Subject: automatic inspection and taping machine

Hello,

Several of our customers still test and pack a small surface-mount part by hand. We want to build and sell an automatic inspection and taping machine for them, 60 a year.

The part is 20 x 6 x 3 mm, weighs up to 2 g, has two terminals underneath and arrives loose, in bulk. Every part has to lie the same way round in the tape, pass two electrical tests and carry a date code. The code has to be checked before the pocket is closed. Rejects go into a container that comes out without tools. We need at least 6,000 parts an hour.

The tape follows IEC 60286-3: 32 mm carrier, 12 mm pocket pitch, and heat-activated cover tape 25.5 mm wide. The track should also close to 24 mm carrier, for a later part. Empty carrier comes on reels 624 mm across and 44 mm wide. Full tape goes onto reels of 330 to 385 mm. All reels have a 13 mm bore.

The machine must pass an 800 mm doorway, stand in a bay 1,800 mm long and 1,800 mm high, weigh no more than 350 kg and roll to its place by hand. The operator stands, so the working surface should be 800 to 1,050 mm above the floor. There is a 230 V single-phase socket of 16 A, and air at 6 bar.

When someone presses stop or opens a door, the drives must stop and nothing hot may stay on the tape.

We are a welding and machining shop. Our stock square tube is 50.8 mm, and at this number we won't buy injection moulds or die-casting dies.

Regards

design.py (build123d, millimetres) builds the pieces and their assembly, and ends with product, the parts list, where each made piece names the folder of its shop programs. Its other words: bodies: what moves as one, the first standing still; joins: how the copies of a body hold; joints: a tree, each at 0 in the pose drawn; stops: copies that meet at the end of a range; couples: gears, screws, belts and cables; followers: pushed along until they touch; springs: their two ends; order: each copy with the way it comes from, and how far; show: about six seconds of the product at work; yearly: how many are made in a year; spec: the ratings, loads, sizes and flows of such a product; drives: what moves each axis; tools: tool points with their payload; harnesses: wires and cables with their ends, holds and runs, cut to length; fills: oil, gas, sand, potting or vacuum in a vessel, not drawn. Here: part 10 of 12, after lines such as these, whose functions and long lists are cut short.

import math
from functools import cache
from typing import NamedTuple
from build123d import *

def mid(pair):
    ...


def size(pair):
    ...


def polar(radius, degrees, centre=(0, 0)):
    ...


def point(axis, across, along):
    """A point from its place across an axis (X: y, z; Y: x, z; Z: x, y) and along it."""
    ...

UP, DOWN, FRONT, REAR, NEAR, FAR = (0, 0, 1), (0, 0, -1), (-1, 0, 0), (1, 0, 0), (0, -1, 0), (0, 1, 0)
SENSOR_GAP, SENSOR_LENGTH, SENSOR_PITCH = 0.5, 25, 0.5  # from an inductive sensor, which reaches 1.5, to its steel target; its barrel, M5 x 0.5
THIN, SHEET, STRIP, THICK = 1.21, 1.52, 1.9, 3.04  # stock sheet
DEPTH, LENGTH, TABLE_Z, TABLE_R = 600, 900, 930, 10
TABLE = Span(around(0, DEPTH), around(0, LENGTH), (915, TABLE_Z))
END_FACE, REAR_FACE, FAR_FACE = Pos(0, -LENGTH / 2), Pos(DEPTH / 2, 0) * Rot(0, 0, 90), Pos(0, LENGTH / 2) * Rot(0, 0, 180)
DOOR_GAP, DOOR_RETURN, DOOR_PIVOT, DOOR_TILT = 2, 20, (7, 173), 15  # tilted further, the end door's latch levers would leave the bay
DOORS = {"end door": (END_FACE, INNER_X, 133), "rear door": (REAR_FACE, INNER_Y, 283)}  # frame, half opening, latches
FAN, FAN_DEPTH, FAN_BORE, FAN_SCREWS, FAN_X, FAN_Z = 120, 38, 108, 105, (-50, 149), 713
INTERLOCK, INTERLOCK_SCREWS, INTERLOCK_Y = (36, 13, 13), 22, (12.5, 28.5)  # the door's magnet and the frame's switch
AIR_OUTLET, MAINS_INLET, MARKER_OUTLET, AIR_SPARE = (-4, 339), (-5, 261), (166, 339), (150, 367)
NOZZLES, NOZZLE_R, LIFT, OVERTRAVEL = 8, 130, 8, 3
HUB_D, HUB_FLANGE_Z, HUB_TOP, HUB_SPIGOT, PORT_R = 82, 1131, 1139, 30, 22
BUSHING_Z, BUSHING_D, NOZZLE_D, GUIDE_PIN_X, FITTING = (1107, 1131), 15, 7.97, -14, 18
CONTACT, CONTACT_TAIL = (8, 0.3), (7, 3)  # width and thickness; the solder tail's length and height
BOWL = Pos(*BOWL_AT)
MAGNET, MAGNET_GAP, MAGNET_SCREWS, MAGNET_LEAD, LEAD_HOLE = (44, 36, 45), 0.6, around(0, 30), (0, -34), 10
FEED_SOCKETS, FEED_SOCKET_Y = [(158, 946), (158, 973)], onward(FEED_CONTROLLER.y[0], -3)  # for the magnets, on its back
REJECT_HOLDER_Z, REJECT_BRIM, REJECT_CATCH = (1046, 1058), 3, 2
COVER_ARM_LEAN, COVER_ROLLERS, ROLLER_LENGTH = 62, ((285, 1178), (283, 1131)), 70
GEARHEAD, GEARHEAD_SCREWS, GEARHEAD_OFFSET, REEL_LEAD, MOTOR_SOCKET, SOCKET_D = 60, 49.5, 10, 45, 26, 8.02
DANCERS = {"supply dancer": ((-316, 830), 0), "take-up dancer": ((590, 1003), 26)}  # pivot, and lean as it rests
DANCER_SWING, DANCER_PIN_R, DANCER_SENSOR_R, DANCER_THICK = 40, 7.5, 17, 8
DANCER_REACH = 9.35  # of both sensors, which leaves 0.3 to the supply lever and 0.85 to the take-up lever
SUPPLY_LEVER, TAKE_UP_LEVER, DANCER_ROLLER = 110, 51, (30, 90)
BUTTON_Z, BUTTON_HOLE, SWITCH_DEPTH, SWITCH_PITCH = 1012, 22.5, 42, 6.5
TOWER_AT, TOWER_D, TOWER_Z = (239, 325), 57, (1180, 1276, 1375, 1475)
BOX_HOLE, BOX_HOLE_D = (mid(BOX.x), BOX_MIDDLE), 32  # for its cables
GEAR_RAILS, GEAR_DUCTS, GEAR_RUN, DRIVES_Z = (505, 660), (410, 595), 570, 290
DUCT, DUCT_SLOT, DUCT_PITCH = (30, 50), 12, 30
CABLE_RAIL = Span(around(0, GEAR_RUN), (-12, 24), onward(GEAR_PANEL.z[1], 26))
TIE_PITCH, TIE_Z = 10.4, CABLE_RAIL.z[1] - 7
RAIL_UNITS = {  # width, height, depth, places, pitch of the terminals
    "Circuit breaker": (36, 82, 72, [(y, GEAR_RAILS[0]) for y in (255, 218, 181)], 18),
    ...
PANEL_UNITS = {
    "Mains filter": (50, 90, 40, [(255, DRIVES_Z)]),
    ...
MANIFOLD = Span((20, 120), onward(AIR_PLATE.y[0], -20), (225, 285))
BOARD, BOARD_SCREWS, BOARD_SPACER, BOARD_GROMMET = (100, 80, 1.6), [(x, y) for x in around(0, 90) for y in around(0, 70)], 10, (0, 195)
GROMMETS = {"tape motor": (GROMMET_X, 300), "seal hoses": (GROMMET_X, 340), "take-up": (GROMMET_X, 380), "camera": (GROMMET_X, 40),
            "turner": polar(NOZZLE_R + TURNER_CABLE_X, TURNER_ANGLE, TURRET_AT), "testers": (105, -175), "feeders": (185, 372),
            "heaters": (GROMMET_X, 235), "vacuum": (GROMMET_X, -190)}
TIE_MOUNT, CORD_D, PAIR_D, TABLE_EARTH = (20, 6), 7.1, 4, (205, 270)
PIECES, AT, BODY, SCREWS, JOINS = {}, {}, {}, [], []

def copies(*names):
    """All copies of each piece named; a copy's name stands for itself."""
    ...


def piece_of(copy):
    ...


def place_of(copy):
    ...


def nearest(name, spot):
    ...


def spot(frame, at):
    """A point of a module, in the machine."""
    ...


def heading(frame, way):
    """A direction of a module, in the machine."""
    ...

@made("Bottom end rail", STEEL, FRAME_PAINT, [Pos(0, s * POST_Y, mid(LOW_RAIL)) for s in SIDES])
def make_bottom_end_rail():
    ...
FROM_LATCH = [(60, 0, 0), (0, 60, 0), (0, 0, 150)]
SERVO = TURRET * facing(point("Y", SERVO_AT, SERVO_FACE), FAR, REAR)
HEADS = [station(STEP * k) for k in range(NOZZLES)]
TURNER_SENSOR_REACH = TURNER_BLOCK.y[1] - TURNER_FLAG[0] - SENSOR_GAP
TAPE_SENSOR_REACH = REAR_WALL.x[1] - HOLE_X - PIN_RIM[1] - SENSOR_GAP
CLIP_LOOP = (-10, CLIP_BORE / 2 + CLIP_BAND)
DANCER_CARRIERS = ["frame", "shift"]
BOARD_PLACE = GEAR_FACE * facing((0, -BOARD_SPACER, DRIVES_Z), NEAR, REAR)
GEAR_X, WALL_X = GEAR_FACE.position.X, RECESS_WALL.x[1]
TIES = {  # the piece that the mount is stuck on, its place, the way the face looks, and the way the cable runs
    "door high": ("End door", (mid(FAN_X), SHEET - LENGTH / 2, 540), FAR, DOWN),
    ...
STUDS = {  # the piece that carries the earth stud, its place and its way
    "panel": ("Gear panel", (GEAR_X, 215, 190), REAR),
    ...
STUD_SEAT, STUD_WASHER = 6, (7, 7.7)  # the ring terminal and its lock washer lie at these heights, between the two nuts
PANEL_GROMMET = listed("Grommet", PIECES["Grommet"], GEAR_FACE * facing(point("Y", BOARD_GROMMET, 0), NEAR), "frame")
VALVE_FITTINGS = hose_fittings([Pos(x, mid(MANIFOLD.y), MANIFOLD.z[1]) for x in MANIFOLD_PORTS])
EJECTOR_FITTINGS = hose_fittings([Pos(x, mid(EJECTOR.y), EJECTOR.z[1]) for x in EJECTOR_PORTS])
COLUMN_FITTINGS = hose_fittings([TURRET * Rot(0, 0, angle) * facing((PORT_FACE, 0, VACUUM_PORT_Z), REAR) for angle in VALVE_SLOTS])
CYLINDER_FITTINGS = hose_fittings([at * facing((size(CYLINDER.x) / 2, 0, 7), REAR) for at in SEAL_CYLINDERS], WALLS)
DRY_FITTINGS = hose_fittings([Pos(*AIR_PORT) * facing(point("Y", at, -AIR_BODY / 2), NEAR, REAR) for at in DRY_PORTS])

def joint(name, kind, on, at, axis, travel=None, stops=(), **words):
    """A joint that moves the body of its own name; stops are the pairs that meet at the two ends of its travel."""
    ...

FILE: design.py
for name in ("upper roller", "lower roller"):
    joint(name, "hinge", "shift", spot(AT[name.capitalize()][0], (0, 0, ROLLER_LENGTH / 2)), REAR)
for k, (name, lever) in enumerate(zip(DANCERS, ("Supply lever-1", "Take-up lever-1"))):
    joint(name, "hinge", DANCER_CARRIERS[k], place_of(lever).position, REAR, (0, DANCER_SWING), [(lever, f"Dancer stop-{k + 1}")] * 2, holds_by="load")
joint("dancer roller", "hinge", "supply dancer", spot(AT["Dancer roller"][0], (0, 0, DANCER_ROLLER[1] / 2)), FRONT)

# Switches
for name, pair, travel in (("stop button", ("Stop mushroom-1", "Stop switch-1"), 5), ("isolator", ("Isolator knob-1", "Isolator-1"), 90),
                           ("start button", ("Button cap-1", "Button switch-1"), 3), ("reset button", ("Button cap-2", "Button switch-2"), 3)):
    kind, way = ("hinge", FRONT) if name == "isolator" else ("slide", REAR)
    joint(name, kind, "frame", place_of(pair[0]).position, way, (0, travel), holds_by=list(pair))


# ======================================================================================================================
# Order of assembly
# ======================================================================================================================

def put(names, way=UP, travel=60, **words):
    """A step that brings in a piece's copies, a copy, a list of these, or a group."""
    return {"put": copies(*([names] if isinstance(names, str) else names)), "from": list(way), "travel": travel, **words}


def led_in(names, *moves, **words):
    """A step whose way has several straight moves, counted from the place outward."""
    return {"put": put(names)["put"], "path": [list(move) for move in moves], **words}


def each(names, way=UP, travel=60):
    """A step for each copy, coming along its own direction; the pieces of one unit go in together."""
    names = [names] if isinstance(names, str) else names
    return [put(list(unit), heading(place_of(unit[0]), way), travel) for unit in zip(*map(copies, names))]


def tie_mounts(*carriers):
    return [step for step, (carrier, *_) in zip(each("Tie mount", UP, 20), TIES.values()) if carrier in carriers]


def earth_studs(*carriers):
    nuts = each("Earth nut", UP, 25)
    steps = zip(each("Earth stud", UP, 25) + each("Table earth stud", UP, 25), nuts[::2], each("Earth washer", UP, 25), nuts[1::2])
    return [step for stack, (carrier, *_) in zip(steps, STUDS.values()) if carrier in carriers for step in stack]


def laid(name, how):
    return {"put": copies(name), "in_place": how}


def group(name, *steps):
    return {"group": name, "steps": list(steps)}


def with_screws(steps, waiting, groups):
    """The steps, each followed by the screws whose pieces are then all there."""
    order, there = [], set()
    for step in steps:
        if "group" in step:
            inner, groups["@" + step["group"]] = with_screws(step["steps"], waiting, groups)
            order.append({"group": step["group"], "steps": inner})
            continue
        order.append(step)
        there.update(*(groups.get(name, {name}) for name in step["put"]))
        batches = {}
        for s in [s for s in waiting.values() if there >= {s.into, *s.through}]:
            del waiting[s.copy]
            if s.way_out:
                order.append(led_in(s.copy, heading(s.place, (0, 0, s.length + 1)), *s.way_out))
            else:
                batches.setdefault((tuple(heading(s.place, UP)), s.length + 1), []).append(s.copy)
        order += [put(names, way, travel) for (way, travel), names in batches.items()]
    return order, there


ORDER = []

# The frame is welded and stood on its feet.
ORDER += [
    put("Cross rail"), put("Bottom long rail"), put("Bottom end rail"), put("Floor panel"), put("Corner plate", DOWN), put("Post"),
    put("Recess cheek"), put("Top end rail"), put("Top long rail"), put("Recess rail"), put("Recess wall", FRONT),
    put(copies("Tube cap")[::2], FRONT), put(copies("Tube cap")[1::2], REAR), *each("Door keeper", NEAR), put("Reel post", REAR),
    put("Dancer pad", REAR), put("Far panel", FAR), put("Air pocket", NEAR),
    put("Foot nut", DOWN), put("Levelling foot", DOWN), *each(["Castor fork", "Castor wheel"], DOWN),
    group("air unit", put("Air unit"), put(DRY_FITTINGS, NEAR)), group("ejector", put("Vacuum ejector"), put("Exhaust silencer", FAR), put(EJECTOR_FITTINGS)),
    group("air plate", put("Air plate"), put("@air unit", FAR), put("Air inlet fitting", REAR), put("Air inlet hose", REAR),
          put("Air outlet elbow", FRONT), put("Valve manifold", NEAR), put(VALVE_FITTINGS), put("Manifold fitting", FRONT),
          put("@ejector", NEAR), put(["Mains gland", "Marker gland"], FAR), put(["Gland nut", "Marker gland nut"], NEAR)),
    put("@air plate", NEAR, 120), *each(["Fan frame", "Fan rotor"])[2:], put(["Fan guard-3", "Fan guard-4"], FAR),
    put(["Fan guard-7", "Fan guard-8"], NEAR, 20), *each("Door switch", NEAR, 150), *earth_studs("Floor panel-1", "Floor panel-2", "Top long rail"),
    *tie_mounts("Floor panel-1", "Floor panel-2"),
]

# Electrics, supply drive and doors go in while the cabinet is open from above. The supply spindle stands on the press for its bearings,
# and goes into the housing by their outer rings; its socket end takes the force again for the flange, and the motor slides in last.
ORDER += [
    group("supply spindle", put("Supply spindle"), put(["Supply bearing inner-1", "Supply bearing outer-1"], FRONT, 200), put("Supply spacer", FRONT, 200),
          put(["Supply bearing inner-2", "Supply bearing outer-2"], FRONT, 200)),
    group("supply drive", put("Supply housing"), put("@supply spindle", FRONT)),
    put("@supply drive", REAR, 200), put("Reel flange-2", FRONT, 170), put(["Reel motor case-2", "Reel motor shaft-2"], REAR), put("Dancer sensor-1", REAR),
    group("switchgear", put("Gear panel"), put("Mounting rail", REAR), put("Wiring duct", REAR),
          *earth_studs("Gear panel"), *tie_mounts("Gear panel"), put("Cable rail"), put(PANEL_GROMMET, REAR),
          *[put(name, REAR) for name in (*RAIL_UNITS, *PANEL_UNITS, "Board spacer", "Test board", "Duct lid")]),
    led_in("@switchgear", (12, 0, 0), (0, -20, 0), (40, 0, 0), (0, 0, 20), (360, 0, 0)), led_in("Panel brace", (30, 0, 0), (0, 0, 300)),
    *each("Door pivot", UP, 14), *each("Stay pin", UP, 14),
    group("end door", put("End door"), put("Door stay-1", FAR), *each(["Latch case", "Latch lever"], NEAR)[:2], *each("Latch bracket", FAR)[:2],
          *each(["Fan frame", "Fan rotor"])[:2], put(["Fan guard-1", "Fan guard-2"], NEAR), put(["Fan guard-5", "Fan guard-6"], FAR),
          put("Door magnet-1", FAR), *tie_mounts("End door"), *earth_studs("End door")),
    group("rear door", put("Rear door"), put(["Door stay-2", "Low door stay"], FRONT), *each(["Latch case", "Latch lever"], NEAR)[2:], *each("Latch bracket", FAR)[2:],
          put("Door magnet-2", FRONT), *earth_studs("Rear door")),
    *[led_in(f"@{door}", heading(face * Rot(DOOR_TILT, 0, 0), (0, 0, 30)), heading(face, (0, -150, 0)),
             turn={"at": spot(face, (0, *DOOR_PIVOT)), "axis": heading(face, REAR), "angle": DOOR_TILT}) for door, (face, _, _) in DOORS.items()],
    *[led_in(copy, *[heading(place_of(copy), move) for move in [(0, 6, 0), *FROM_LATCH]]) for copy in copies("Latch tongue")],
    *tie_mounts("Air plate", "Recess rail", "Top long rail"), led_in(tie_mounts("Far panel")[0]["put"], (0, -90, 0), (0, 0, 450)),
    led_in(tie_mounts("Top end rail-2")[0]["put"], (0, 0, -15), (0, -60, 0), (0, 0, 150)),
    *[led_in(step["put"], (45, 0, 0), (0, 0, 300)) for step in tie_mounts("Recess wall", "Reel post")],
]

# The indexer is built on the bench and hung under the top plate, which is then lowered onto the frame.
# The taper bearings come apart: the cups are pressed into covers and housing beforehand, and the cones onto shaft and hub, which stand on the press.
ORDER += [
    group("thrust pad", put("Thrust pad"), put(["Pad bearing inner", "Pad bearing outer"])),
    group("spline", put(["Spline nut", "Spline shaft"]), put("Spline key", NEAR), put("@thrust pad", DOWN)),
    group("follower hub", put("Follower hub"), *each("Cam follower")[:NOZZLES], put("@spline", UP, 150), put("Grease ring", UP, 300),
          *each("Hub bearing cone", UP, 300)),
    group("cam shaft", put("Cam shaft"), put("Cam key-1")),
    group("bottom cover", put("Bottom cover"), put("Hub seal"), put("Hub bearing cup-1"), put("Bottom shim"), laid("Bottom O-ring", "opened")),
    *[group(f"cheek {k + 1}", put(f"Rocker cheek-{k + 1}"), each(["Rocker bearing inner", "Rocker bearing outer"])[k]) for k in (0, 1)],
    *[group(f"cover {k}", put(f"Eccentric cover-{k}"), each("Cam bearing cup", DOWN)[k - 1], each("Cover shim", DOWN)[k - 1],
            laid(f"Cover O-ring-{k}", "opened")) for k in (1, 2)],
    group("rocker", put("Rocker shaft"), put("@cheek 1", FAR, 120), put("Lift arm", FAR, 110), put("@cheek 2", FAR),
          put("Cam arm", FAR), *each("Cam follower", UP, 15)[NOZZLES:]),
    group("indexer", put("Indexer housing"), put("Hub bearing cup-2", DOWN, 200), put("@follower hub", DOWN, 400), put("@bottom cover", DOWN),
          put("Index cam", REAR, 130), put("@cam shaft", FAR, 160), *each("Cam bearing cone", UP, 110), put("@cover 1", NEAR, 110), put("@cover 2", FAR, 110),
          *each("Cam shaft seal", DOWN, 80), put("Cover gasket", REAR), put("Housing cover", REAR), put(["Oil plug", "Sight glass", "Breather"], REAR),
          put("Housing dowel"), put("Drip gutter-1", NEAR), put("Drip gutter-2", FAR), put("Cam key-2"), put("Lift cam", FAR, 70),
          put("Cam key-3"), put("Cam pulley", FAR), put("Encoder coupling", NEAR), put("@rocker", DOWN), put("Column", UP, 270),
          put("Guide bush", UP, 150), put("Drip tray", DOWN)),
    group("servo", put("Servo bracket"), put(["Servo case", "Servo shaft"], NEAR), put("Servo pulley", FAR)),
    group("encoder", put("Encoder bracket"), put(["Encoder case", "Encoder shaft"], NEAR)),
    group("table", put("Top plate"), put(copies("Grommet")[:-1]), put("Box grommet"), *earth_studs("Top plate"),
          put("@indexer", DOWN, 270), put("@servo", DOWN), laid("Drive belt", "wound"),
          put("Belt guard", FAR), put("@encoder", NEAR), *tie_mounts("Top plate", "Drip gutter-1", "Belt guard")),
    put("@table", UP, 250), *[each(copy, UP, 25)[0] for copy in COLUMN_FITTINGS], *each("Grease nipple", UP, 25),
]

# The tape unit's slides and drive are built on the bench and screwed to the table from below. Pulley and front plate go on
# after the pin shaft is pressed home, so that a sleeve can back the front bearing's inner ring.
for k, side in enumerate(("rear", "front")):
    outward, inward = (REAR, FRONT) if k == 0 else (FRONT, REAR)
    ORDER += [
        group(f"{side} arm", put(f"Heater block-{k + 1}"), each("Heater")[k], each("Thermocouple")[k], each("Heater cut-out")[k],
              put(f"Seal blade-{k + 1}", inward), put(f"Seal insulator-{k + 1}", outward), put(f"Seal arm-{k + 1}", outward),
              put(f"Seal bush-{k + 1}", outward), each("Seal anvil", DOWN)[k], each("Lead clip")[k]),
        group(f"{side} sealer", put(f"Seal bracket-{k + 1}"), put(f"Trim spring-{k + 1}", outward), put(f"Seal pivot-{k + 1}", outward),
              each(["Micrometer sleeve", "Micrometer thimble"])[k], put(f"Seal spring-{k + 1}"), put(f"@{side} arm", inward),
              put(f"Seal pivot clip-{k + 1}")),
    ]
ORDER += [
    group("tape motor", put(["Tape motor case", "Tape motor shaft"]), put("Tape motor pulley", FRONT), put("Tape motor plate", FRONT)),
    group("pin bracket", put("Pin bracket"), put(["Pulley bearing inner", "Pulley bearing outer"], REAR)),
    group("pin wheel", put("Pin wheel"), *each("Sprocket pin", UP, 6)),
    group("pin shaft", put("Pin shaft"), put(["Pin bearing inner", "Pin bearing outer"], REAR)),
    group("rear wall", put("Rear wall"), put("@pin shaft", FRONT), put("@pin wheel", FRONT, 130)),
    group("front bar", put("Front bar"), put("Slide rod", REAR)), group("unit base", put("Unit base"), put("Shift stop")),
    group("front wall", put("Front wall"), put("Width nut", FRONT), put("Entry cheek", NEAR), put("Entry shoe", REAR),
          put("Front rail"), put("Hold-down strip-2"), put(["Seal cylinder-2", "Seal cylinder rod-2"], FRONT), put("@front sealer"),
          put("Guide holder", FRONT)),
    group("deck", put("Deck"), put("Slide block", DOWN), put("Shift nut", DOWN), put("@tape motor"), put("@pin bracket"),
          put(["Stage base", "Stage saddle", "Stage top"]), *each(["Width rail", "Width carriage"]), put("Wall bracket"),
          led_in("@front wall", (28, 0, 0), (0, 0, 150)), put("Width stop-1", UP, 150), led_in("Width stop-2", (0, 0, 12), (12, 0, 0), (0, 0, 150)),
          put("@rear wall", REAR, 130), put("Pin pulley", FRONT, 80), laid("Tape belt", "wound"), put("Hand screw", FRONT, 130), put("Front plate", FRONT),
          put("@front bar", FRONT, 170), put("Rear bar", REAR), put("@unit base", DOWN)),
    put("@deck"), put("Tape sensor", REAR, 20), put("Rear rail", REAR, 40), put("Hold-down strip-1", REAR, 40),
    put(["Seal cylinder-1", "Seal cylinder rod-1"], REAR), put("@rear sealer"), put("Drive cover", FRONT), put("Star knob", FRONT),
    group("cover guide", put("Cover guide"), put("Guide pin", FRONT), put("Guide cheek-1", FRONT), put("Guide cheek-2", REAR)),
    led_in("@cover guide", (10, 0, 0), (0, 0, 60)), put("Trim spring-3", FRONT), put("Guide rod", FRONT, 80), each(["Micrometer sleeve", "Micrometer thimble"])[2],
    group("press", put("Press arm"), put("Press roller", FRONT), put("Press roller screw", FRONT)),
    put("Exit block", REAR), put("@press"), put("Exit rod", FRONT, 100), put("Reject holder"),
]

# Marker, camera, arms and dancers
ORDER += [
    group("marker", put("Marker rib"), put("Marker foot", DOWN), put("Marker plate", REAR), put("Marker clamp", REAR), put("Marker guide screw", FRONT),
          put(["Inkjet head", "Inkjet umbilical"], UP, 270), put("Marker cap", FRONT), each(["Micrometer sleeve", "Micrometer thimble"])[3],
          led_in("Marker spring", (0, 0, -25), (0, 40, 0)), led_in("Marker ledge", (0, 0, -20), (0, 80, 0))),
    put("@marker"),
    group("camera head", put("Camera"), put("Lens ring", DOWN), put("Lens", DOWN), put("Camera arm", REAR)), group("light", put("Ring light"), put("Light arm")),
    group("camera", put("Camera post"), put("Camera foot", DOWN), put("Camera bar", FRONT), put("@light", FRONT), put("@camera head", FRONT)),
    put("@camera", UP, 300),
    group("cover arm", put("Cover arm"), put("Roller plate", FRONT), put(["Upper roller", "Lower roller"], FRONT), put("Roller screw", FRONT, 80),
          put("Cover spindle", FRONT), put("Cover collar", FRONT, 190)),
    put("@cover arm"),
    group("take-up spindle", put("Take-up spindle"), put("Reel flange-1", FRONT, 120)),
    group("take-up", put("Take-up arm"), put(["Reel motor case-1", "Reel motor shaft-1"], REAR), put("@take-up spindle", FRONT), put("Motor box", UP, 90)),
    put("@take-up", REAR), put("Clutch felt", FRONT, 170), put("Dancer stop", FRONT), put("Dancer sensor-2", REAR),
    group("take-up lever", put("Take-up lever"), put("Dancer rod", FRONT)),
    put("Supply lever", FRONT), put("@take-up lever", FRONT), put("Dancer washer", FRONT), put("Dancer pivot", FRONT),
    put("Dancer roller", FRONT), put("Dancer screw", FRONT, 110), *tie_mounts("Take-up arm", "Cover arm", "Camera bar"),
    put(CYLINDER_FITTINGS[0], REAR, 20), put(CYLINDER_FITTINGS[1], FRONT, 20),
]

# Stations and feeders
for k in (0, 1):
    ORDER += [
        group(f"tester {k + 1}", each("Test slide")[k], each("Contact block")[k], *each("Test contact", FAR)[2 * k:2 * k + 2],
              *each("Contact clamp", FAR)[2 * k:2 * k + 2], each("Test nest")[k], each("Test post", REAR)[k], each("Test foot", DOWN)[k]),
        put(f"@tester {k + 1}"), *tie_mounts(f"Test slide-{k + 1}"),
    ]
ORDER += [
    group("turner spindle", put("Turner spindle"), put(["Turner bearing inner-2", "Turner bearing outer-2"], DOWN), put("Turner spacer", DOWN),
          put(["Turner bearing inner-1", "Turner bearing outer-1"], DOWN)),
    group("turner head", put("Turner block"), *each("Turner sensor", DOWN), put("@turner spindle", UP, 70), put("Turner pulley", DOWN), put("Turner chuck")),
    group("turner motor", put(["Turner motor case", "Turner motor shaft"]), put("Turner motor pulley", DOWN)),
    group("turner cover", put("Turner cover"), put("Turner cover side", DOWN)),
    group("turner", put("Turner bar"), put("Turner leg", DOWN), put("@turner head"), put("Turner motor mount"), put("@turner motor"),
          laid("Turner belt", "wound"), put("@turner cover", UP, 100)),
    put("@turner"), put("Check post"), put("Part sensor", UP, 25),
    group("bowl top", put("Bowl plate"), put(copies("Spring block")[5:8], DOWN), put("Armature shim-1", DOWN), put("Armature-1", DOWN)),
    group("bowl drive", put("Bowl base"), put("Lead grommet"), put(copies("Spring block")[:3]), put("Feeder magnet-1"),
          put("Leaf spring"), *each("Leaf clamp")[:3], put("@bowl top"), *each("Leaf clamp", REAR)[5:8]),
    group("feeder top", put("Feeder bar"), put(copies("Spring block")[8:], DOWN), put("Armature shim-2", DOWN), put("Armature-2", DOWN), put("Feed track"),
          put("Feed cover"), put(["Feed sensor", "Polarity sensor"], DOWN)),
    group("feeder", put("Feeder mass"), put(copies("Spring block")[3:5]), put("Track leaf spring"), *each("Leaf clamp", REAR)[3:5], put("@feeder top", REAR),
          *each("Leaf clamp", REAR)[8:], put("Feeder magnet-2", REAR), put("Feeder foot", DOWN), *each("Feeder side", REAR)),
    put("@feeder", UP, 200), put("Bowl foot"), put("@bowl drive"), put("Bowl shroud", UP, 80), put("Bowl"), put("Bowl wiper"), put("Feeder controller", FAR),
]

# Control box, monitor and tower
ORDER += [
    group("control box", put("Box floor"), *earth_studs("Box floor"), put("Control box"), put("Box lid"), *each(["Touch panel", "Touch screen"]), put("Stop guard", FRONT),
          *each(["Stop switch", "Stop mushroom"], UP, 100), *each(["Isolator", "Isolator knob"]), *each(["Button switch", "Button cap"]),
          put("Switch nut", REAR), put(["Button contacts", "Isolator contacts"], REAR), put("Temperature controller", FRONT, 80)),
    led_in("@control box", (0, 0, 5), (0, -260, 0)), put("Box back", REAR), put("Post flange"), put("Monitor post"), put("Monitor bracket", UP, 80),
    put(["Monitor stand", "Monitor", "Monitor screen"]), put(["Tower pole", "Tower base", "Amber lamp", "Red lamp"]),
]

# The turret goes on when the stations under it are set.
ORDER += [
    group("valve plate", put("Valve plate"), put("Valve tube", DOWN), laid("Tube O-ring", "opened")),
    put("Valve clip", UP, 120), put("Valve washer", UP, 120), put("Valve spring", UP, 120), put("Valve bearing", UP, 120), put("@valve plate", UP, 130),
    *[group(f"nozzle clamp {k + 1}", put(f"Nozzle clamp-{k + 1}"), put(f"Nozzle guide pin-{k + 1}", DOWN)) for k in range(NOZZLES)],
    group("turret", put("Turret disc"), put(copies("Port O-ring")[NOZZLES:]), put("Turret hub"), put("Hub dowel"),
          put(copies("Port O-ring")[:NOZZLES], DOWN), put("Nozzle bushing", DOWN), put("Nozzle spring", DOWN), put("Nozzle", DOWN),
          *[put(f"@nozzle clamp {k + 1}") for k in range(NOZZLES)], put("Orifice fitting"), put(copies("Hose fitting")[:NOZZLES])),
    put("Valve rotor", UP, 80), put("Hub key", REAR), put("@turret", UP, 100), put("Hub washer"), *each("Hub nut"),
]

# The reels are loaded and the carrier is threaded.
ORDER += [
    put(["Cover reel", "Take-up reel", "Supply reel"], FRONT, 180), put("Clutch washer", FRONT, 130), put("Clutch spring", FRONT, 130),
    put(["Drag hub", "Reel collar", "Supply clamp"], FRONT, 130),
    put("Thumb screw"), put("Drag spring", FRONT, 70), *each("Drag nut"), laid("Carrier tape", "threaded"),
    led_in("Reject cup", (0, 0, REJECT_CATCH + 1), (0, -130, 0)),
]


# ======================================================================================================================
# Cables and hoses
# ======================================================================================================================
# Supplies: 230 V 8 A by cord, isolator and filter to three 6 A breakers (auxiliaries, 24 V supply, drives); 24 V 10 A, fused 2 A for the
# controls and 6 A for steppers and computer, and behind that 1 A for the seal valves; air at 0.6 MPa from the air unit, oiled for the cylinders
# and dry for ejector and blow-off; vacuum of -60 kPa from the ejector, which exhausts outside the cabinet.
# Stop button and door switches lie in series in both channels of the safety relay. It drops the contactor and the 24 V of the steppers and
# of the controller's output group for the seal valves ("safe"), so that the cylinders vent and the springs lift the blades.
# The earth blocks clamp the upper top-hat rail, which is the earth bar; each earth conductor has a clamp of its own on it.
#   load                             supply               drive or input                 cable
#   servo 750 W and its encoder      230 V 4 A, safe      servo drive                    4x0.75 and 6x0.14, screened
#   turner and tape steppers         24 V, safe           stepper drivers 1 and 2        4x0.34 and 4x0.5
#   two heaters 100 W                230 V 0.45 A, safe   load relays 1 and 2            3x0.5 silicone
#   their cut-outs, in series        230 V 0.45 A, safe   load relays 1 and 2            2x0.5 PTFE
#   their thermocouples                                   temperature controllers        type K pairs, screened
#   both heads at sealing heat       24 V                 controller                     alarm contacts in series, wires in braid
#   take-up and supply motors        230 V 0.1 A, safe    load relays 3 and 4            3x0.75
#   two feeder magnets               230 V 0.1 A, safe    feeder controller              3x0.5; 3x0.75 and 2x0.25 to the controller
#   four fans, monitor, thermostats  230 V 0.1 A          breaker 1                      3x0.75; wires in braid to the control box
#   seal valves 1 and 2              24 V 0.05 A, safe    1 A fuse, controller           5x0.25
#   valves 3 and 4, ejector          24 V 0.05 A          controller                     the same 5x0.25, and 4x0.25
#   tower, ring light                24 V 0.2 A           controller                     4x0.25 and 2x0.25
#   cam encoder, seven sensors       24 V                 controller                     5x0.14 and 3x0.14
#   stop, start, reset, touch panel  24 V 0.35 A          safety relay, controller       wires in braid; Cat6
#   two door switches                24 V                 safety relay                   4x0.25
#   camera, monitor's video                               vision computer                USB-A and USB-C
#   four test contacts               12 V 9 mA            test board                     twisted pairs
#   inkjet head                      from its ink unit, which stands apart               umbilical
#   print trigger of the ink unit    24 V                 controller                     2x0.25, out by a gland in the air plate
#   two seal cylinders               0.6 MPa              valves 1 and 2                 hose 4
#   eight nozzles                    -60 kPa              ejector, valves 3 and 4        hose 4, through the rotary valve


class Field(NamedTuple):
    """What comes from the machine to the top of a terminal strip: a cable, or without a kind, single wires."""
    strip: int
    first: int
    nets: str
    kind: str = "3x0.75 cable"
    d: float = 5.7
    amps: float = 0.1


STRIPS = {1: "Terminal strip-1", 2: "Signal strip-1", 3: "Terminal strip-2"}
SENSOR, PAIR, QUAD = ("3x0.14 cable", 3.5), ("2x0.25 cable", PAIR_D), ("4x0.25 cable", 4.8)
HOT, HOT_PAIR = ("3x0.5 silicone cable", 5, 0.45), ("2x0.5 PTFE cable", 4.2, 0.45)
FIELD = {
    "supply motor": Field(1, 1, "L_unwind N_safe PE"),
    "monitor": Field(1, 4, "L_aux N_aux PE"),
    "rear cut-out": Field(1, 7, "L_rear L_heater1", *HOT_PAIR),
    "rear heater": Field(1, 9, "L_heater1 N_safe PE", *HOT),
    "front heater": Field(1, 12, "L_heater2 N_safe PE", *HOT),
    "front cut-out": Field(1, 15, "L_front L_heater2", *HOT_PAIR),
    "take-up motor": Field(1, 17, "L_wind N_safe PE"),
    "feeders": Field(1, 20, "L_safe N_safe PE", amps=0.25),
    "fan 4": Field(1, 24, "L_aux N_aux PE"),
    "fan 3": Field(1, 28, "L_aux N_aux PE"),
    "mains": Field(1, 33, "L_in N_in PE", "3x1.5 mains cord", CORD_D, 8),
    "supply dancer": Field(2, 1, "+24V 0V SUPPLY_LOW", *SENSOR),
    "encoder": Field(2, 6, "+24V 0V CAM_A CAM_B CAM_Z", "5x0.14 cable", 4.2),
    "part sensor": Field(2, 12, "+24V 0V PART", *SENSOR),
    "feed sensor": Field(2, 16, "+24V 0V FED", *SENSOR),
    "polarity sensor": Field(2, 19, "+24V 0V POLARITY", *SENSOR),
    "ring light": Field(2, 22, "LIGHT 0V", *PAIR, 0.2),
    "valves": Field(2, 25, "VALVE1 0V VALVE2 VALVE3 VALVE4", "5x0.25 cable", 5.2),
    "print": Field(2, 30, "PRINT 0V", *PAIR),
    "ejector": Field(2, 32, "+24V 0V VACUUM SUCK", *QUAD),
    "take-up dancer": Field(2, 37, "+24V 0V TAKE_UP_LOW", *SENSOR),
    "tape sensor": Field(2, 40, "+24V 0V TAPE_HOME", *SENSOR),
    "turner sensor": Field(2, 43, "+24V 0V TURNER_HOME", *SENSOR),
    "feeders on": Field(2, 46, "FEED 0V", *PAIR),
    "tower": Field(2, 49, "RED 0V AMBER BUZZER", *QUAD),
    "fan 1": Field(3, 1, "L_aux N_aux PE"),
    "fan 2": Field(3, 4, "L_aux N_aux PE"),
    "box mains": Field(3, 7, "L_in N_in L N PE L_aux N_aux", None, 9.5),
    "box controls": Field(3, 16, "S11 STOP_A S21 STOP_B +24V 0V START RESET HEAT1 HEAT2 HEAT_OK", None, 7.3),
    "end switch": Field(3, 27, "STOP_A DOOR_A STOP_B DOOR_B", *QUAD),
    "rear switch": Field(3, 32, "DOOR_A S12 DOOR_B S22", *QUAD),
}
TERMINALS = {  # the nets on the upper and the lower row of each unit on the rail
    "Circuit breaker-1": ("L_clean N_clean", "L_aux N_aux"),
    "Circuit breaker-2": ("L_clean N_clean", "L_supply N_supply"),
    "Circuit breaker-3": ("L_clean N_clean", "L_drives N_drives"),
    "Contactor-1": ("+24V_safe RESET L_safe N_safe", "0V S34 L_drives N_drives"),
    "Safety relay-1": ("+24V S11 S12 S21 S22 SAFE", "+24V_drives +24V_safe 0V S34"),
    "Load relay-1": ("L_safe L_rear", "HEAT1 0V"),
    "Load relay-2": ("L_safe L_front", "HEAT2 0V"),
    "Load relay-3": ("L_safe L_wind", "WIND 0V"),
    "Load relay-4": ("L_safe L_unwind", "UNWIND 0V"),
    "Power supply-1": ("+24V_raw 0V", "L_supply N_supply PE"),
    "Fuse block-1": ("+24V_safe +24V_raw", "+24V_valves +24V +24V_drives"),
    "Controller-1": ("+24V 0V START SAFE READY PASS1 PASS2 SUPPLY_LOW CAM_A CAM_B CAM_Z PART FED VACUUM TAKE_UP_LOW POLARITY TURNER_HOME TAPE_HOME HEAT_OK",
                     "+24V_valves VALVE1 VALVE2 VALVE3 VALVE4 SUCK LIGHT FEED RED AMBER BUZZER WIND UNWIND STEP1 DIR1 STEP2 DIR2 STEP3 DIR3 ENABLE PRINT"),
}
SOCKETS = {  # unit, plug, socket from below, sockets on the unit, nets
    "filter in": ("Mains filter-1", "pluggable 5.08 3", 1, 2, "L N PE"),
    "filter out": ("Mains filter-1", "pluggable 5.08 2", 2, 2, "L_clean N_clean"),
    "servo supply": ("Servo drive-1", "pluggable 5.08 3", 3, 4, "L_safe N_safe PE"),
    "servo control": ("Servo drive-1", "pluggable 3.81 6", 1, 4, "+24V 0V STEP3 DIR3 ENABLE READY"),
    "turner control": ("Stepper driver-1", "pluggable 5.08 4", 2, 2, "+24V_safe 0V STEP1 DIR1"),
    "tape control": ("Stepper driver-2", "pluggable 5.08 4", 2, 2, "+24V_safe 0V STEP2 DIR2"),
    "computer supply": ("Vision computer-1", "pluggable 5.08 2", 5, 5, "+24V_drives 0V"),
}
EARTHS = {"earth": "mains", "filter in": "fan 3", "Power supply-1 foot": "feeders", "servo supply": "take-up motor", "box mains": "supply motor"}  # to the block of
LOADS = {"": 8, "in": 8, "clean": 8, "drives": 5.5, "safe": 5.5, "supply": 1.3}  # amps, by the end of a mains net's name
FORK_PITCH = 3 * DUCT_PITCH
FEEDS = {"+24V_raw": 6, "+24V_drives": 4.5, "+24V_safe": 2.6, "+24V": 1.5, "0V": 6}


def is_mains(net):
    return net.partition("_")[0] in ("L", "N", "PE")


def wire_for(net):
    """Size, colour and amps of a single wire, as in EN 60204-1."""
    pole, _, branch = net.partition("_")
    if net == "PE":
        return "1.5 mm2 green-yellow", 0
    if is_mains(net):
        return f"{1.5 if branch in LOADS else 0.75} mm2 {'black' if pole == 'L' else 'blue'}", LOADS.get(branch, 0.6)
    return f"{0.75 if net in FEEDS else 0.34} mm2 {'white' if net == '0V' else 'violet'}", FEEDS.get(net, 0.1)


def chained(pins):
    """Wires that lead each net from one of its pins to the next; pins are (net, end, number)."""
    wires, last = [], {}
    for net, end, number in pins:
        if net in last:
            wires.append([net, last[net], f"{end}.{number}", *wire_for(net)])
        last[net] = f"{end}.{number}"
    return wires


def pins_of(end, nets):
    return [(net, end, k) for k, net in enumerate(nets.split(), 1)]


def plug(on, by, frame, at, out, **words):
    """A harness's end; its place and directions are given in a frame."""
    return {"on": on, "by": by, "at": spot(frame, at), "out": heading(frame, out), **{word: heading(frame, way) for word, way in words.items()}}


def lead(copy, at, out, by="lead"):
    return plug(copy, by, place_of(copy), at, out)


def fitting(copy):
    return lead(copy, (0, 0, FITTING), UP, "fitting")


def sensor_lead(copy, reach):
    return lead(copy, (0, 0, reach - SENSOR_LENGTH), DOWN)


def ferrules(copy, at, out, row, pitch):
    return {**plug(copy, "ferrule", place_of(copy), at, out, row=row), "pitch": pitch}


def on_stud(name, out):
    stud = copies("Earth stud", "Table earth stud")[list(STUDS).index(name)]
    return {"on": stud, "by": "ring M6", "at": spot(place_of(stud), (0, 0, STUD_SEAT)), "out": list(out), "row": list(STUDS[name][2])}


def socket(copy, by, number, count, **words):
    """One of the sockets on the face of a unit on the gear panel, counted from below; a screw plug goes on when the cable is drawn in."""
    _, height, depth, _ = PANEL_UNITS[piece_of(copy)]
    mouth = (0, -depth - 8, height * ((number - 0.5) / count - 0.5))
    return {**plug(copy, by, place_of(copy), mouth, NEAR, row=REAR, **words), "fitted_in_place": by.startswith("pluggable"), "keyed": "label"}


def terminal(copy, row, number, depth=15):
    """Where a wire enters a unit on the rail: in its upper (1) or lower (-1) row, counted from the near end."""
    width, height, _, _, pitch = RAIL_UNITS[piece_of(copy)]
    return spot(place_of(copy), (pitch * (number - (int(width / pitch) + 1) / 2), -depth, row * height / 2))


def ties(d, *names, aside=0):
    """Cable ties round a bundle d across; it lies aside where two share a mount."""
    mounts = dict(zip(TIES, copies("Tie mount")))
    return {name + " tie": {"tie": mounts[name], "at": spot(place_of(mounts[name]), (0, aside, TIE_MOUNT[1] + d / 2)), "along": list(TIES[name][3])} for name in names}


def cable(kind, d, start, end, nets="", amps=0.1, skipped=(0, 0)):
    """Pin to pin, after so many skipped at each end; without nets, it is bought ready made."""
    colours = ["brown", "blue", "black", "white", "grey", "pink"]
    cores = [[net, *(str(k + n) for n in skipped), "green-yellow" if net == "PE" else colours[k - 1], 0 if net == "PE" else amps] for net, _, k in pins_of(start, nets)]
    return {"kind": kind, "d": d, "from": start, "to": end, **({"cores": cores} if cores else {"amps": amps})}


def hose(start, end, d=4):
    return {"kind": f"white PU hose {d}x{2.5 if d == 4 else 4}", "d": d, "from": start, "to": end}


def harness(name, ends, holds, runs, *cables, wires=(), **words):
    """Where a run comes to the rail of an entry of FIELD, it is tied there and goes on to that entry's terminals; its cable starts at the end of that name."""
    cables, tips = list(cables), [(run["via"] if isinstance(run, dict) else run)[-1] for run in runs]
    for unit, (strip, first, nets, kind, d, amps) in FIELD.items():
        if f"{unit} rail" in tips:
            strip, end = STRIPS[strip], f"{unit} terminals"
            at = terminal(strip, 1, first + (len(nets.split()) - 1) / 2)
            ends[end] = {"on": strip, "by": "ferrule", "at": at, "out": list(UP), "row": list(FAR), "pitch": RAIL_UNITS[piece_of(strip)][4]}
            holds[f"{unit} rail"] = {"tie": "Cable rail-1", "at": [GEAR_X - CABLE_RAIL.y[0] + d / 2, at[1], TIE_Z + 2], "along": list(DOWN)}
            runs.append([f"{unit} rail", 42, end])
            cables += [cable(kind, d, unit, end, nets, amps)] if unit in ends else []
    return {"name": name, "ends": ends, "holds": holds, "runs": runs, "cables": cables, "wires": list(wires), **words}


def down_through(hole, aside=(0, 0)):
    """The two points by which a cable passes a hole in the table."""
    x, y = GROMMETS.get(hole, hole)
    return [[x + aside[0], y + aside[1], z] for z in (TABLE_Z + 5, TABLE.z[0] - 2)]


def dressed(start, points, end, **words):
    """A run that is bent by hand; the first and last of its points are those of its two ends."""
    legs = [Vector(b) - Vector(a) for a, b in zip(points, points[1:])]
    length = sum(leg.length for leg in legs) - sum(3 for a, b in zip(legs, legs[1:]) if a.get_angle(b) > 60)
    return {"via": [start, round(length + 1), *points[1:-1], end], "dressed": True, **words}


def panel_harness(name, mains):
    """The mains or the control wires of the gear panel. Each kind is wrapped by itself, has its own lane in the ducts, and changes duct at its own end."""
    lane, side = (GEAR_X + 13, 1) if mains else (GEAR_X + 33, -1)
    rows = [(f"{copy} {word}", copy, row, 0, nets) for copy, pair in TERMINALS.items() for word, row, nets in zip(("top", "foot"), (1, -1), pair)]
    rows += [(unit, STRIPS[field.strip], -1, field.first - 1, field.nets) for unit, field in FIELD.items()]
    ends, branches, pins = {}, {}, []

    def slot_for(at):
        return min(GEAR_DUCTS, key=lambda z: abs(z - at[2])), DUCT_PITCH * min(round(at[1] / DUCT_PITCH), GEAR_RUN // 2 // DUCT_PITCH)

    def fork_for(slot):
        z, y = slot[0], FORK_PITCH * round(slot[1] / FORK_PITCH)
        return f"duct {z} at {y}", [lane, y + side * DUCT_PITCH / 2, z]

    def along_ducts(slot):
        return slot[0], slot[1] * (side if slot[0] == GEAR_DUCTS[0] else -side)

    for label, copy, row, skipped, nets in rows:
        for net, _, k in pins_of(copy, nets):
            if is_mains(net) == mains:
                at = terminal(copy, row, skipped + k, min(lane - GEAR_X, RAIL_UNITS[piece_of(copy)][2] - 22))
                end = label if k <= 10 else label + " rest"
                group = ends.setdefault(end, {"on": copy, "by": "ferrule", "out": [0, 0, row], "row": list(FAR), "pins": {}})["pins"]
                group[str(skipped + k)] = at
                ends[end]["at"] = middle = [sum(values) / len(group) for values in zip(*group.values())]
                z, y = slot_for(middle)
                branches[end] = (z, y), [[*middle[:2], at[2] + 5 * row], [lane, y, z - row * (DUCT[0] / 2 + 2)]]
                pins.append((net, end, skipped + k))
    for end, (copy, by, number, count, nets) in SOCKETS.items():
        if is_mains(nets.split()[0]) == mains:
            ends[end] = socket(copy, by, number, count)
            x, y, z = ends[end]["at"]
            slot = slot_for((x, y + 35 * (number < count), z))
            reach, level = x + 32 + 4 * (count - number), GEAR_DUCTS[0] - 32
            branches[end] = slot, [[x + 10, y, z], [reach, y, z], [reach, slot[1], level], [lane, slot[1], level]]
            pins += pins_of(end, nets)
    if mains:
        ends["earth"] = on_stud("panel", UP)
        branches["earth"] = (GEAR_DUCTS[0], 210), [spot(Pos(0, 0, 11), ends["earth"]["at"])]
    else:
        ends["board"] = {"board": "Test board-1", "ref": "J1"}
        branches["board"] = (GEAR_DUCTS[0], -30), [spot(BOARD_PLACE, (-28, 43, 6))]
    pins += pins_of("earth", "PE") if mains else pins_of("board", "+24V 0V PASS1 PASS2")

    forks = list(dict(map(fork_for, sorted({slot for slot, _ in branches.values()}, key=along_ducts))).items())
    runs = [dressed(end, [*points, [lane, y, z], fork_for((z, y))[1]], fork_for((z, y))[0]) for end, ((z, y), points) in branches.items()]
    for (start, a), (end, b) in zip(forks, forks[1:]):
        round_the_end = [[lane, side * (GEAR_RUN / 2 + 35), z] for z in GEAR_DUCTS] * (a[2] != b[2])
        duct = {"in": nearest("Wiring duct", Vector(a))} if abs(a[1] - b[1]) > FORK_PITCH else {}
        runs.append(dressed(start, [a, *round_the_end, b], end, cover="grey spiral", **duct))
    wires = chained(sorted((pin for pin in pins if pin[0] != "PE"), key=lambda pin: along_ducts(branches[pin[1]][0])))
    if mains:
        earth_pin = {end: f"{end}.{number}" for net, end, number in pins if net == "PE"}
        wires += [["PE", earth_pin[block], earth_pin[end], *wire_for("PE")] for end, block in EARTHS.items()]
    return {"name": name, "after": "Test board-1", "ends": ends, "holds": {fork: {"at": at, "along": list(FAR)} for fork, at in forks}, "runs": runs, "wires": wires}


def nozzle_hose(k):
    """The arch from the hub's port to nozzle k."""
    radius = (NOZZLE_R - PORT_R) / 2
    arch = [spot(HEADS[k], point("Y", polar(radius, angle, (-radius, HUB_TOP + FITTING)), 0)) for angle in (135, 90, 45)]
    return harness(f"Nozzle hose {k + 1}", {"hub": fitting(f"Hose fitting-{k + 1}"), "nozzle": fitting(f"Orifice fitting-{k + 1}")}, {},
                   [["hub", round(math.pi * radius), *arch, "nozzle"]], hose("hub", "nozzle"))


def earth_lead(start, out, length, end, back):
    return harness(f"Earth of the {end}", {start: on_stud(start, out), end: on_stud(end, back)}, {}, [[start, length, end]],
                   wires=[["PE", f"{start}.1", f"{end}.1", "2.5 mm2 flex green-yellow"]])


def feeder_output(k):
    return {**plug("Feeder controller-1", "M12 power", Pos(), point("Y", FEED_SOCKETS[k], FEED_SOCKET_Y[0]), NEAR), "fitted_in_place": True, "keyed": "label"}


def door_coupling(out, **words):
    """One half of the plug pair at which the end door's fans part from the cabinet."""
    return {**plug("End door-1", "Mini-Fit 2x3", END_FACE, (mid(FAN_X), SHEET + 5, 280), out, row=REAR), **words}


def behind_switch(copy):
    return ferrules(copy, (0, 0, -SWITCH_DEPTH), DOWN, FAR, SWITCH_PITCH)


def behind_thermostats(name, height):
    return {f"{name} {k}": ferrules(f"Temperature controller-{k}", (height, 0, -70), DOWN, FAR, 7) for k in (1, 2)}


def ethernet(copy, at, out, row):
    return {**plug(copy, "RJ45", place_of(copy), at, out, row=row), "keyed": "label"}


def braided(*via):
    return {"via": list(via), "cover": "braid"}


OPEN_BOX = "@control box"
DOOR_EARTH = 240  # long enough to lay a door down in front of its opening, where the nut can be undone
HARNESSES = [panel_harness("Panel mains", mains=True), panel_harness("Panel controls", mains=False)]

# Mains and earth
DOOR_FANS = ("fan 1", "fan 2")

HARNESSES += [
    harness("Mains cord", {"mains": {"by": "open", "at": list(point("Y", MAINS_INLET, LENGTH / 2 - 5)), "out": list(NEAR)}},
            {"gland": {"by": "Mains gland-1", "at": spot(AT["Mains gland"][0], (0, 0, 17)), "along": list(NEAR)}, **ties(CORD_D, "cord low", "cord high")},
            [["mains", 81, "gland", 180, [-10, 318, 290], "cord low tie", 270, "cord high tie", 240, [-5, 300, 790], "mains rail"]]),
    earth_lead("panel bond", NEAR, 125, "frame", NEAR), earth_lead("end sill", NEAR, DOOR_EARTH, "end door", DOWN),
    earth_lead("rear sill", REAR, DOOR_EARTH, "rear door", DOWN), earth_lead("rail", FAR, 80, "table", NEAR),
    harness("Box mains", {"isolator": behind_switch("Isolator contacts-1"), "earth": on_stud("box", FAR), **behind_thermostats("thermostat", -14)},
            {"fork": {"at": [BOX_HOLE[0] + 6, BOX_HOLE[1], 965], "along": list(DOWN)}},
            [["isolator", 65, "fork"], ["earth", 125, [160, -350, 990], "fork"], ["thermostat 1", 145, "fork"], ["thermostat 2", 145, "fork"],
             braided("fork", 305, *down_through(BOX_HOLE, (6, 0)), "box mains rail")],
            wires=chained(pins_of("box mains terminals", FIELD["box mains"].nets) + pins_of("isolator", "L_in N_in L N") + pins_of("earth", "PE")
                          + pins_of("thermostat 1", "L_aux N_aux") + pins_of("thermostat 2", "L_aux N_aux")), after=OPEN_BOX),
    harness("Door fans", {**{fan: lead(f"Fan frame-{k}", (0, FAN / 2 - 1, 19), FAR) for k, fan in enumerate(DOOR_FANS, 1)}, "coupling": door_coupling(UP)},
            ties(11.4, "door high", "door low"), [["fan 1", 165, "door high tie", 202, "door low tie", 50, "coupling"], ["fan 2", 165, "door high tie"]],
            *[cable(*FIELD[fan][3:5], fan, "coupling", FIELD[fan].nets, skipped=(0, 3 * k)) for k, fan in enumerate(DOOR_FANS)]),
    harness("Door fan supply", {"coupling": door_coupling(DOWN, mates="Door fans.coupling")}, ties(11.4, "fans low", "fans high"),
            [["coupling", 355, [10, -380, 200], "fans low tie", 270, "fans high tie", 220, [0, -300, 780], "fan 1 rail"], ["fans high tie", 235, [-5, -285, 785], "fan 2 rail"]],
            *[cable(*FIELD[fan][3:5], "coupling", f"{fan} terminals", FIELD[fan].nets, skipped=(3 * k, 0)) for k, fan in enumerate(DOOR_FANS)]),
    harness("Panel fan 1", {"fan 3": lead("Fan frame-3", (FAN / 2 - 1, 0, 19), REAR)}, ties(5.7, "panel fans", aside=3),
            [["fan 3", 185, [38, 436, 790], "panel fans tie", 240, "fan 3 rail"]]),
    harness("Panel fan 2", {"fan 4": lead("Fan frame-4", (1 - FAN / 2, 0, 19), FRONT)}, ties(5.7, "panel fans", aside=-3),
            [["fan 4", 185, [61, 436, 790], "panel fans tie", 260, "fan 4 rail"]]),
]

# Motors, heaters and feeders
HARNESSES += [
    harness("Servo power", {"motor": plug("Servo case-1", "M17 4", SERVO, (52, 0, -92), REAR, exit=FAR), "drive": socket("Servo drive-1", "pluggable 5.08 4", 4, 4, exit=UP)}, {},
            [["motor", 495, "drive"]], cable("4x0.75 screened cable", 6.9, "motor", "drive", "U V W PE", 4)),
    harness("Servo encoder", {"motor": plug("Servo case-1", "M12 8", SERVO, (52, 0, -124), REAR, exit=FAR), "drive": socket("Servo drive-1", "D-sub 9", 2, 4, exit=UP)}, {},
            [["motor", 575, "drive"]], cable("6x0.14 screened cable", 5, "motor", "drive", "+5V GND DATA+ DATA- CLOCK+ CLOCK-", 0.2)),
    harness("Turner motor", {"motor": lead("Turner motor case-1", (-21.15, 0, -33), FRONT), "driver": socket("Stepper driver-1", "pluggable 5.08 4", 1, 2)},
            ties(5.2, "turner") | ties(5.2, "steppers high", "steppers low", aside=-3),
            [["motor", 315, [*GROMMETS["turner"], 1000], *down_through("turner"), "turner tie", 345, [20, 325, 830], "steppers high tie", 270, "steppers low tie",
              500, [60, 315, 250], [170, 200, 235], "driver"]], cable("4x0.34 cable", 5.2, "motor", "driver", "A1+ A1- B1+ B1-", 1.5)),
    harness("Tape motor", {"motor": lead("Tape motor case-1", (0, 0, -56), DOWN), "driver": socket("Stepper driver-2", "pluggable 5.08 4", 1, 2)},
            ties(5.7, "tape motor") | ties(5.7, "steppers high", "steppers low", aside=3),
            [["motor", 200, [-170, 330, 1010], [*GROMMETS["tape motor"], 925], "tape motor tie", 275, "steppers high tie", 270, "steppers low tie",
              365, [70, 312, 275], [150, 235, 264], "driver"]], cable("4x0.5 cable", 5.7, "motor", "driver", "A2+ A2- B2+ B2-", 3)),
    harness("Take-up", {"take-up motor": lead("Reel motor case-1", (0, 0.5 - GEARHEAD_OFFSET - GEARHEAD / 2, -REEL_LEAD), NEAR),
                        "take-up dancer": sensor_lead("Dancer sensor-2", DANCER_REACH), "tape sensor": sensor_lead("Tape sensor-1", TAPE_SENSOR_REACH)},
            ties(5.7, "arm far") | ties(9.2, "arm near", "take-up"),
            [["take-up motor", 150, "arm far tie", 222, "arm near tie", 250, *down_through("take-up", (2, 2)), "take-up tie", 345, [-30, 230, 810], "take-up motor rail"],
             ["take-up dancer", 80, "arm near tie"], ["take-up tie", 460, [-40, 200, 780], [15, 64, 762], "take-up dancer rail"],
             ["tape sensor", 185, [-138, 410, 1015], *down_through("take-up", (-4, -4)), "take-up tie"], ["take-up tie", 450, [-40, 200, 780], [15, 74, 762], "tape sensor rail"]]),
    harness("Supply motor", {"supply motor": lead("Reel motor case-2", (GEARHEAD / 2 - 0.5, -GEARHEAD_OFFSET, -REEL_LEAD), REAR)}, {},
            [["supply motor", 370, [-60, 95, 730], [0, 105, 785], "supply motor rail"]]),
    harness("Sealer", {**{f"{side} {name}": lead(f"{piece}-{k}", (0, 0, top), UP) for k, side in enumerate(("rear", "front"), 1)
                          for name, piece, top in (("heater", "Heater", 56), ("cut-out", "Heater cut-out", 11))},
                       **{f"probe {k}": lead(f"Thermocouple-{k}", (0, 0, 7), UP) for k in (1, 2)}, **behind_thermostats("input", 14)},
            ties(11.6, "sealer high", "sealer low", "heaters") | ties(4, "probes far", "probes middle", "probes near", "probes corner", "probes")
            | {f"{side} clip": {"by": clip, "at": spot(place_of(clip), point("Y", CLIP_LOOP, 0)), "along": heading(place_of(clip), FAR)}
               for side, clip in zip(("rear", "front"), copies("Lead clip"))}
            | {"fork": {"at": [BOX_HOLE[0] + 50, BOX_HOLE[1] + 5, 1030], "along": list(UP)}},
            [["rear heater", 52, "rear clip", 290, [-170, 460, 1135], [-158, 420, 1178], [-148, 350, 1180], "sealer high tie"],
             ["front heater", 52, "front clip", 320, [-218, 462, 1135], [-190, 425, 1180], [-148, 355, 1188], "sealer high tie"],
             ["rear cut-out", 105, [-181, 372, 1138], "rear clip"], ["probe 1", 140, [-176, 355, 1148], "rear clip"],
             ["front cut-out", 140, [-226, 352, 1148], "front clip"], ["probe 2", 100, [-221, 366, 1132], "front clip"],
             ["sealer high tie", 67, "sealer low tie", 210, *down_through("heaters"), "heaters tie", 280, [-30, 160, 810], "rear heater rail"],
             ["heaters tie", 265, [-30, 180, 810], "front heater rail"],
             ["heaters tie", 290, [-30, 148, 810], "rear cut-out rail"], ["heaters tie", 260, [-30, 192, 810], "front cut-out rail"],
             ["heaters tie", 175, "probes far tie", 128, "probes middle tie", 128, "probes near tie", 152, "probes corner tie", 240, [-110, -285, 850], "probes tie",
              270, *down_through(BOX_HOLE, (-2, 8))[::-1], "fork"],
             ["fork", 120, "input 1"], ["fork", 115, "input 2"]],
            *[cable("2x0.08 screened type K cable", 2, f"probe {k}", f"input {k}", f"K{k}+ K{k}-", 0) for k in (1, 2)], after=OPEN_BOX),
    harness("Bowl magnet", {"magnet": lead("Feeder magnet-1", (0, -MAGNET[1] / 2, 32), NEAR), "output": feeder_output(0)},
            ties(4.6, "magnets", aside=2.5), [["magnet", 270, *[spot(BOWL, (*MAGNET_LEAD, z)) for z in (975, 952)], [115, 255, 938], "magnets tie", 68, "output"]],
            cable("3x0.5 cable", 4.6, "magnet", "output", "BOWL1 BOWL2 PE")),
    harness("Track magnet", {"magnet": lead("Feeder magnet-2", (-9, -MAGNET[1] / 2, 29), NEAR), "output": feeder_output(1)},
            ties(4.6, "magnets", aside=-2.5), [["magnet", 345, [-43, 220, 1014], [-30, 262, 960], [20, 258, 938], [120, 240, 938], "magnets tie", 78, "output"]],
            cable("3x0.5 cable", 4.6, "magnet", "output", "TRACK1 TRACK2 PE")),
    harness("Feeder supply", {"feeders": lead("Feeder controller-1", (28, -18, 42), NEAR)}, {},
            [["feeders", 395, *down_through("feeders", (4, 0)), [100, 260, 820], "feeders rail"]]),
    harness("Feeder control", {"feeders on": lead("Feeder controller-1", (13, -18, 32), NEAR, "ferrule")}, {},
            [["feeders on", 495, *down_through("feeders", (-4, 0)), [130, 200, 800], "feeders on rail"]]),
]

# Controls, sensors and data
HARNESSES += [
    harness("Box controls", {**dict(zip(("stop", "start", "reset"), map(behind_switch, copies("Button contacts")))), **behind_thermostats("output", 0),
                             "panel": ferrules("Touch panel-1", (-40, 20, -36), DOWN, FAR, 5)},
            {"fork": {"at": [BOX_HOLE[0] - 2, BOX_HOLE[1] - 16, 975], "along": list(DOWN)}},
            [["stop", 85, "fork"], ["start", 140, [150, -315, 1025], "fork"], ["reset", 190, [160, -310, 1035], "fork"], ["output 1", 140, "fork"], ["output 2", 160, "fork"],
             ["panel", 225, "fork"], braided("fork", 350, *down_through(BOX_HOLE, (-2, -7)), [90, -230, 820], "box controls rail")],
            wires=chained(pins_of("box controls terminals", FIELD["box controls"].nets) + pins_of("stop", "S11 STOP_A S21 STOP_B") + pins_of("start", "+24V START")
                          + pins_of("reset", "+24V RESET") + pins_of("output 1", "HEAT1 0V +24V HEAT1_OK") + pins_of("output 2", "HEAT2 0V HEAT1_OK HEAT_OK")
                          + pins_of("panel", "+24V 0V")), after=OPEN_BOX),
    harness("End door switch", {"end switch": lead("Door switch-1", (0, INTERLOCK[1] / 2, -6), FAR)}, {}, [["end switch", 355, [-30, -240, 790], [10, -160, 758], "end switch rail"]]),
    harness("Rear door switch", {"rear switch": lead("Door switch-2", (0, INTERLOCK[1] / 2, -6), FAR)}, ties(QUAD[1], "rear switch"),
            [["rear switch", 230, [238, -50, 888], "rear switch tie", 360, [180, -230, 800], [130, -185, 750], [70, -125, 750], "rear switch rail"]]),
    harness("Supply dancer", {"supply dancer": sensor_lead("Dancer sensor-1", DANCER_REACH)}, ties(SENSOR[1], "supply dancer"),
            [["supply dancer", 150, [-130, -322, 775], "supply dancer tie", 360, [-30, -228, 775], [25, -170, 765], [42, -125, 756], "supply dancer rail"]]),
    harness("Cam encoder", {"encoder": lead("Encoder case-1", (19, 0, -28), REAR)}, ties(4.2, "encoder"),
            [["encoder", 105, "encoder tie", 190, [62, -176, 750], [52, -90, 750], "encoder rail"]]),
    harness("Part sensor", {"part sensor": lead("Part sensor-1", (0, 0, -12), DOWN)}, {},
            [["part sensor", 535, *down_through("testers", (4, 3)), [109, -188, 758], [88, -120, 748], [60, -55, 750], "part sensor rail"]]),
    harness("Turner sensor", {"turner sensor": sensor_lead("Turner sensor-1", TURNER_SENSOR_REACH)}, ties(SENSOR[1], "turner sensor"),
            [["turner sensor", 165, [85, -55, 990], [125, -35, 950], "turner sensor tie", 365, [138, 80, 955], *down_through("turner", (4, -5)), [110, 85, 800], "turner sensor rail"]]),
    harness("Valve coils", {"valves": lead("Valve manifold-1", (-size(MANIFOLD.x) / 2, 0, 8), FRONT), "ejector": lead("Vacuum ejector-1", (0, 0, 0), DOWN)},
            ties(10, "coils low", "coils high", "coils top", aside=-2),
            [["valves", 290, [-45, 330, 225], [-50, 260, 235], "coils low tie", 250, "coils high tie", 130, "coils top tie", 285, [-55, 60, 710], [5, 30, 770], "valves rail"],
             ["ejector", 475, [110, 335, 185], [0, 335, 190], [-55, 315, 205], [-45, 240, 225], "coils low tie"], ["coils top tie", 265, [-55, 75, 710], [5, 50, 762], "ejector rail"]]),
    harness("Print trigger", {"print": {"by": "open", "at": [MARKER_OUTLET[0] - 12, LENGTH / 2 - 5, MARKER_OUTLET[1] - 6], "out": list(NEAR)}},
            {"gland": {"by": "Marker gland-1", "at": spot(AT["Marker gland"][0], (0, 0, 15)), "along": list(NEAR)},
             **ties(PAIR_D, "print"), **ties(PAIR_D, "coils low", "coils high", "coils top", aside=5.5)},
            [["print", 85, "gland", 255, [165, 300, 305], [155, 312, 200], "print tie", 415, [0, 345, 172], [-62, 320, 192], [-48, 240, 215],
              "coils low tie", 250, "coils high tie", 135, "coils top tie", 275, [-55, 68, 710], [5, 40, 766], "print rail"]]),
    harness("Tower", {"tower": lead("Tower base-1", (0, 0, -7), DOWN)}, {}, [["tower", 670, *down_through(TOWER_AT), [150, 190, 820], "tower rail"]]),
    harness("Test leads", {**{f"contact {k}": lead(f"Test contact-{k}", (0, CONTACT_TAIL[0], CONTACT_TAIL[1]), FAR, "solder") for k in (1, 2, 3, 4)},
                           **{f"channel {k}": {"board": "Test board-1", "ref": f"J{k + 1}"} for k in (1, 2)}},
            ties(3.4, "nest 1", "nest 2") | ties(4.2, "test high", "test low")
            | {"fork": {"at": [GEAR_X + 6, *BOARD_GROMMET], "along": list(REAR)}},
            [["contact 1", 55, "nest 1 tie"], ["contact 2", 60, "nest 1 tie"], ["contact 3", 60, "nest 2 tie"], ["contact 4", 60, "nest 2 tie"],
             {"via": ["nest 1 tie", 590, [70, -140, 955], *down_through("testers", (-4, -4)), [100, -180, 880], [40, -190, 795], [-55, -190, 730], "test high tie"], "cover": "twisted"},
             {"via": ["nest 2 tie", 510, [-100, -225, 960], *down_through("vacuum", (3, -7)), [-115, -205, 840], [-60, -195, 700], "test high tie"], "cover": "twisted"},
             braided("test high tie", 250, "test low tie", 300, [-30, -40, 200], "fork"),
             ["fork", 65, "channel 1"], ["fork", 65, "channel 2"]],
            wires=[[net, f"contact {2 * k + pin - 2}.1", f"channel {k}.{pin}", f"0.34 mm2 {colour}", 0.01]
                   for k in (1, 2) for pin, net, colour in ((1, f"TEST{k}", "red"), (2, "0V", "black"))]),
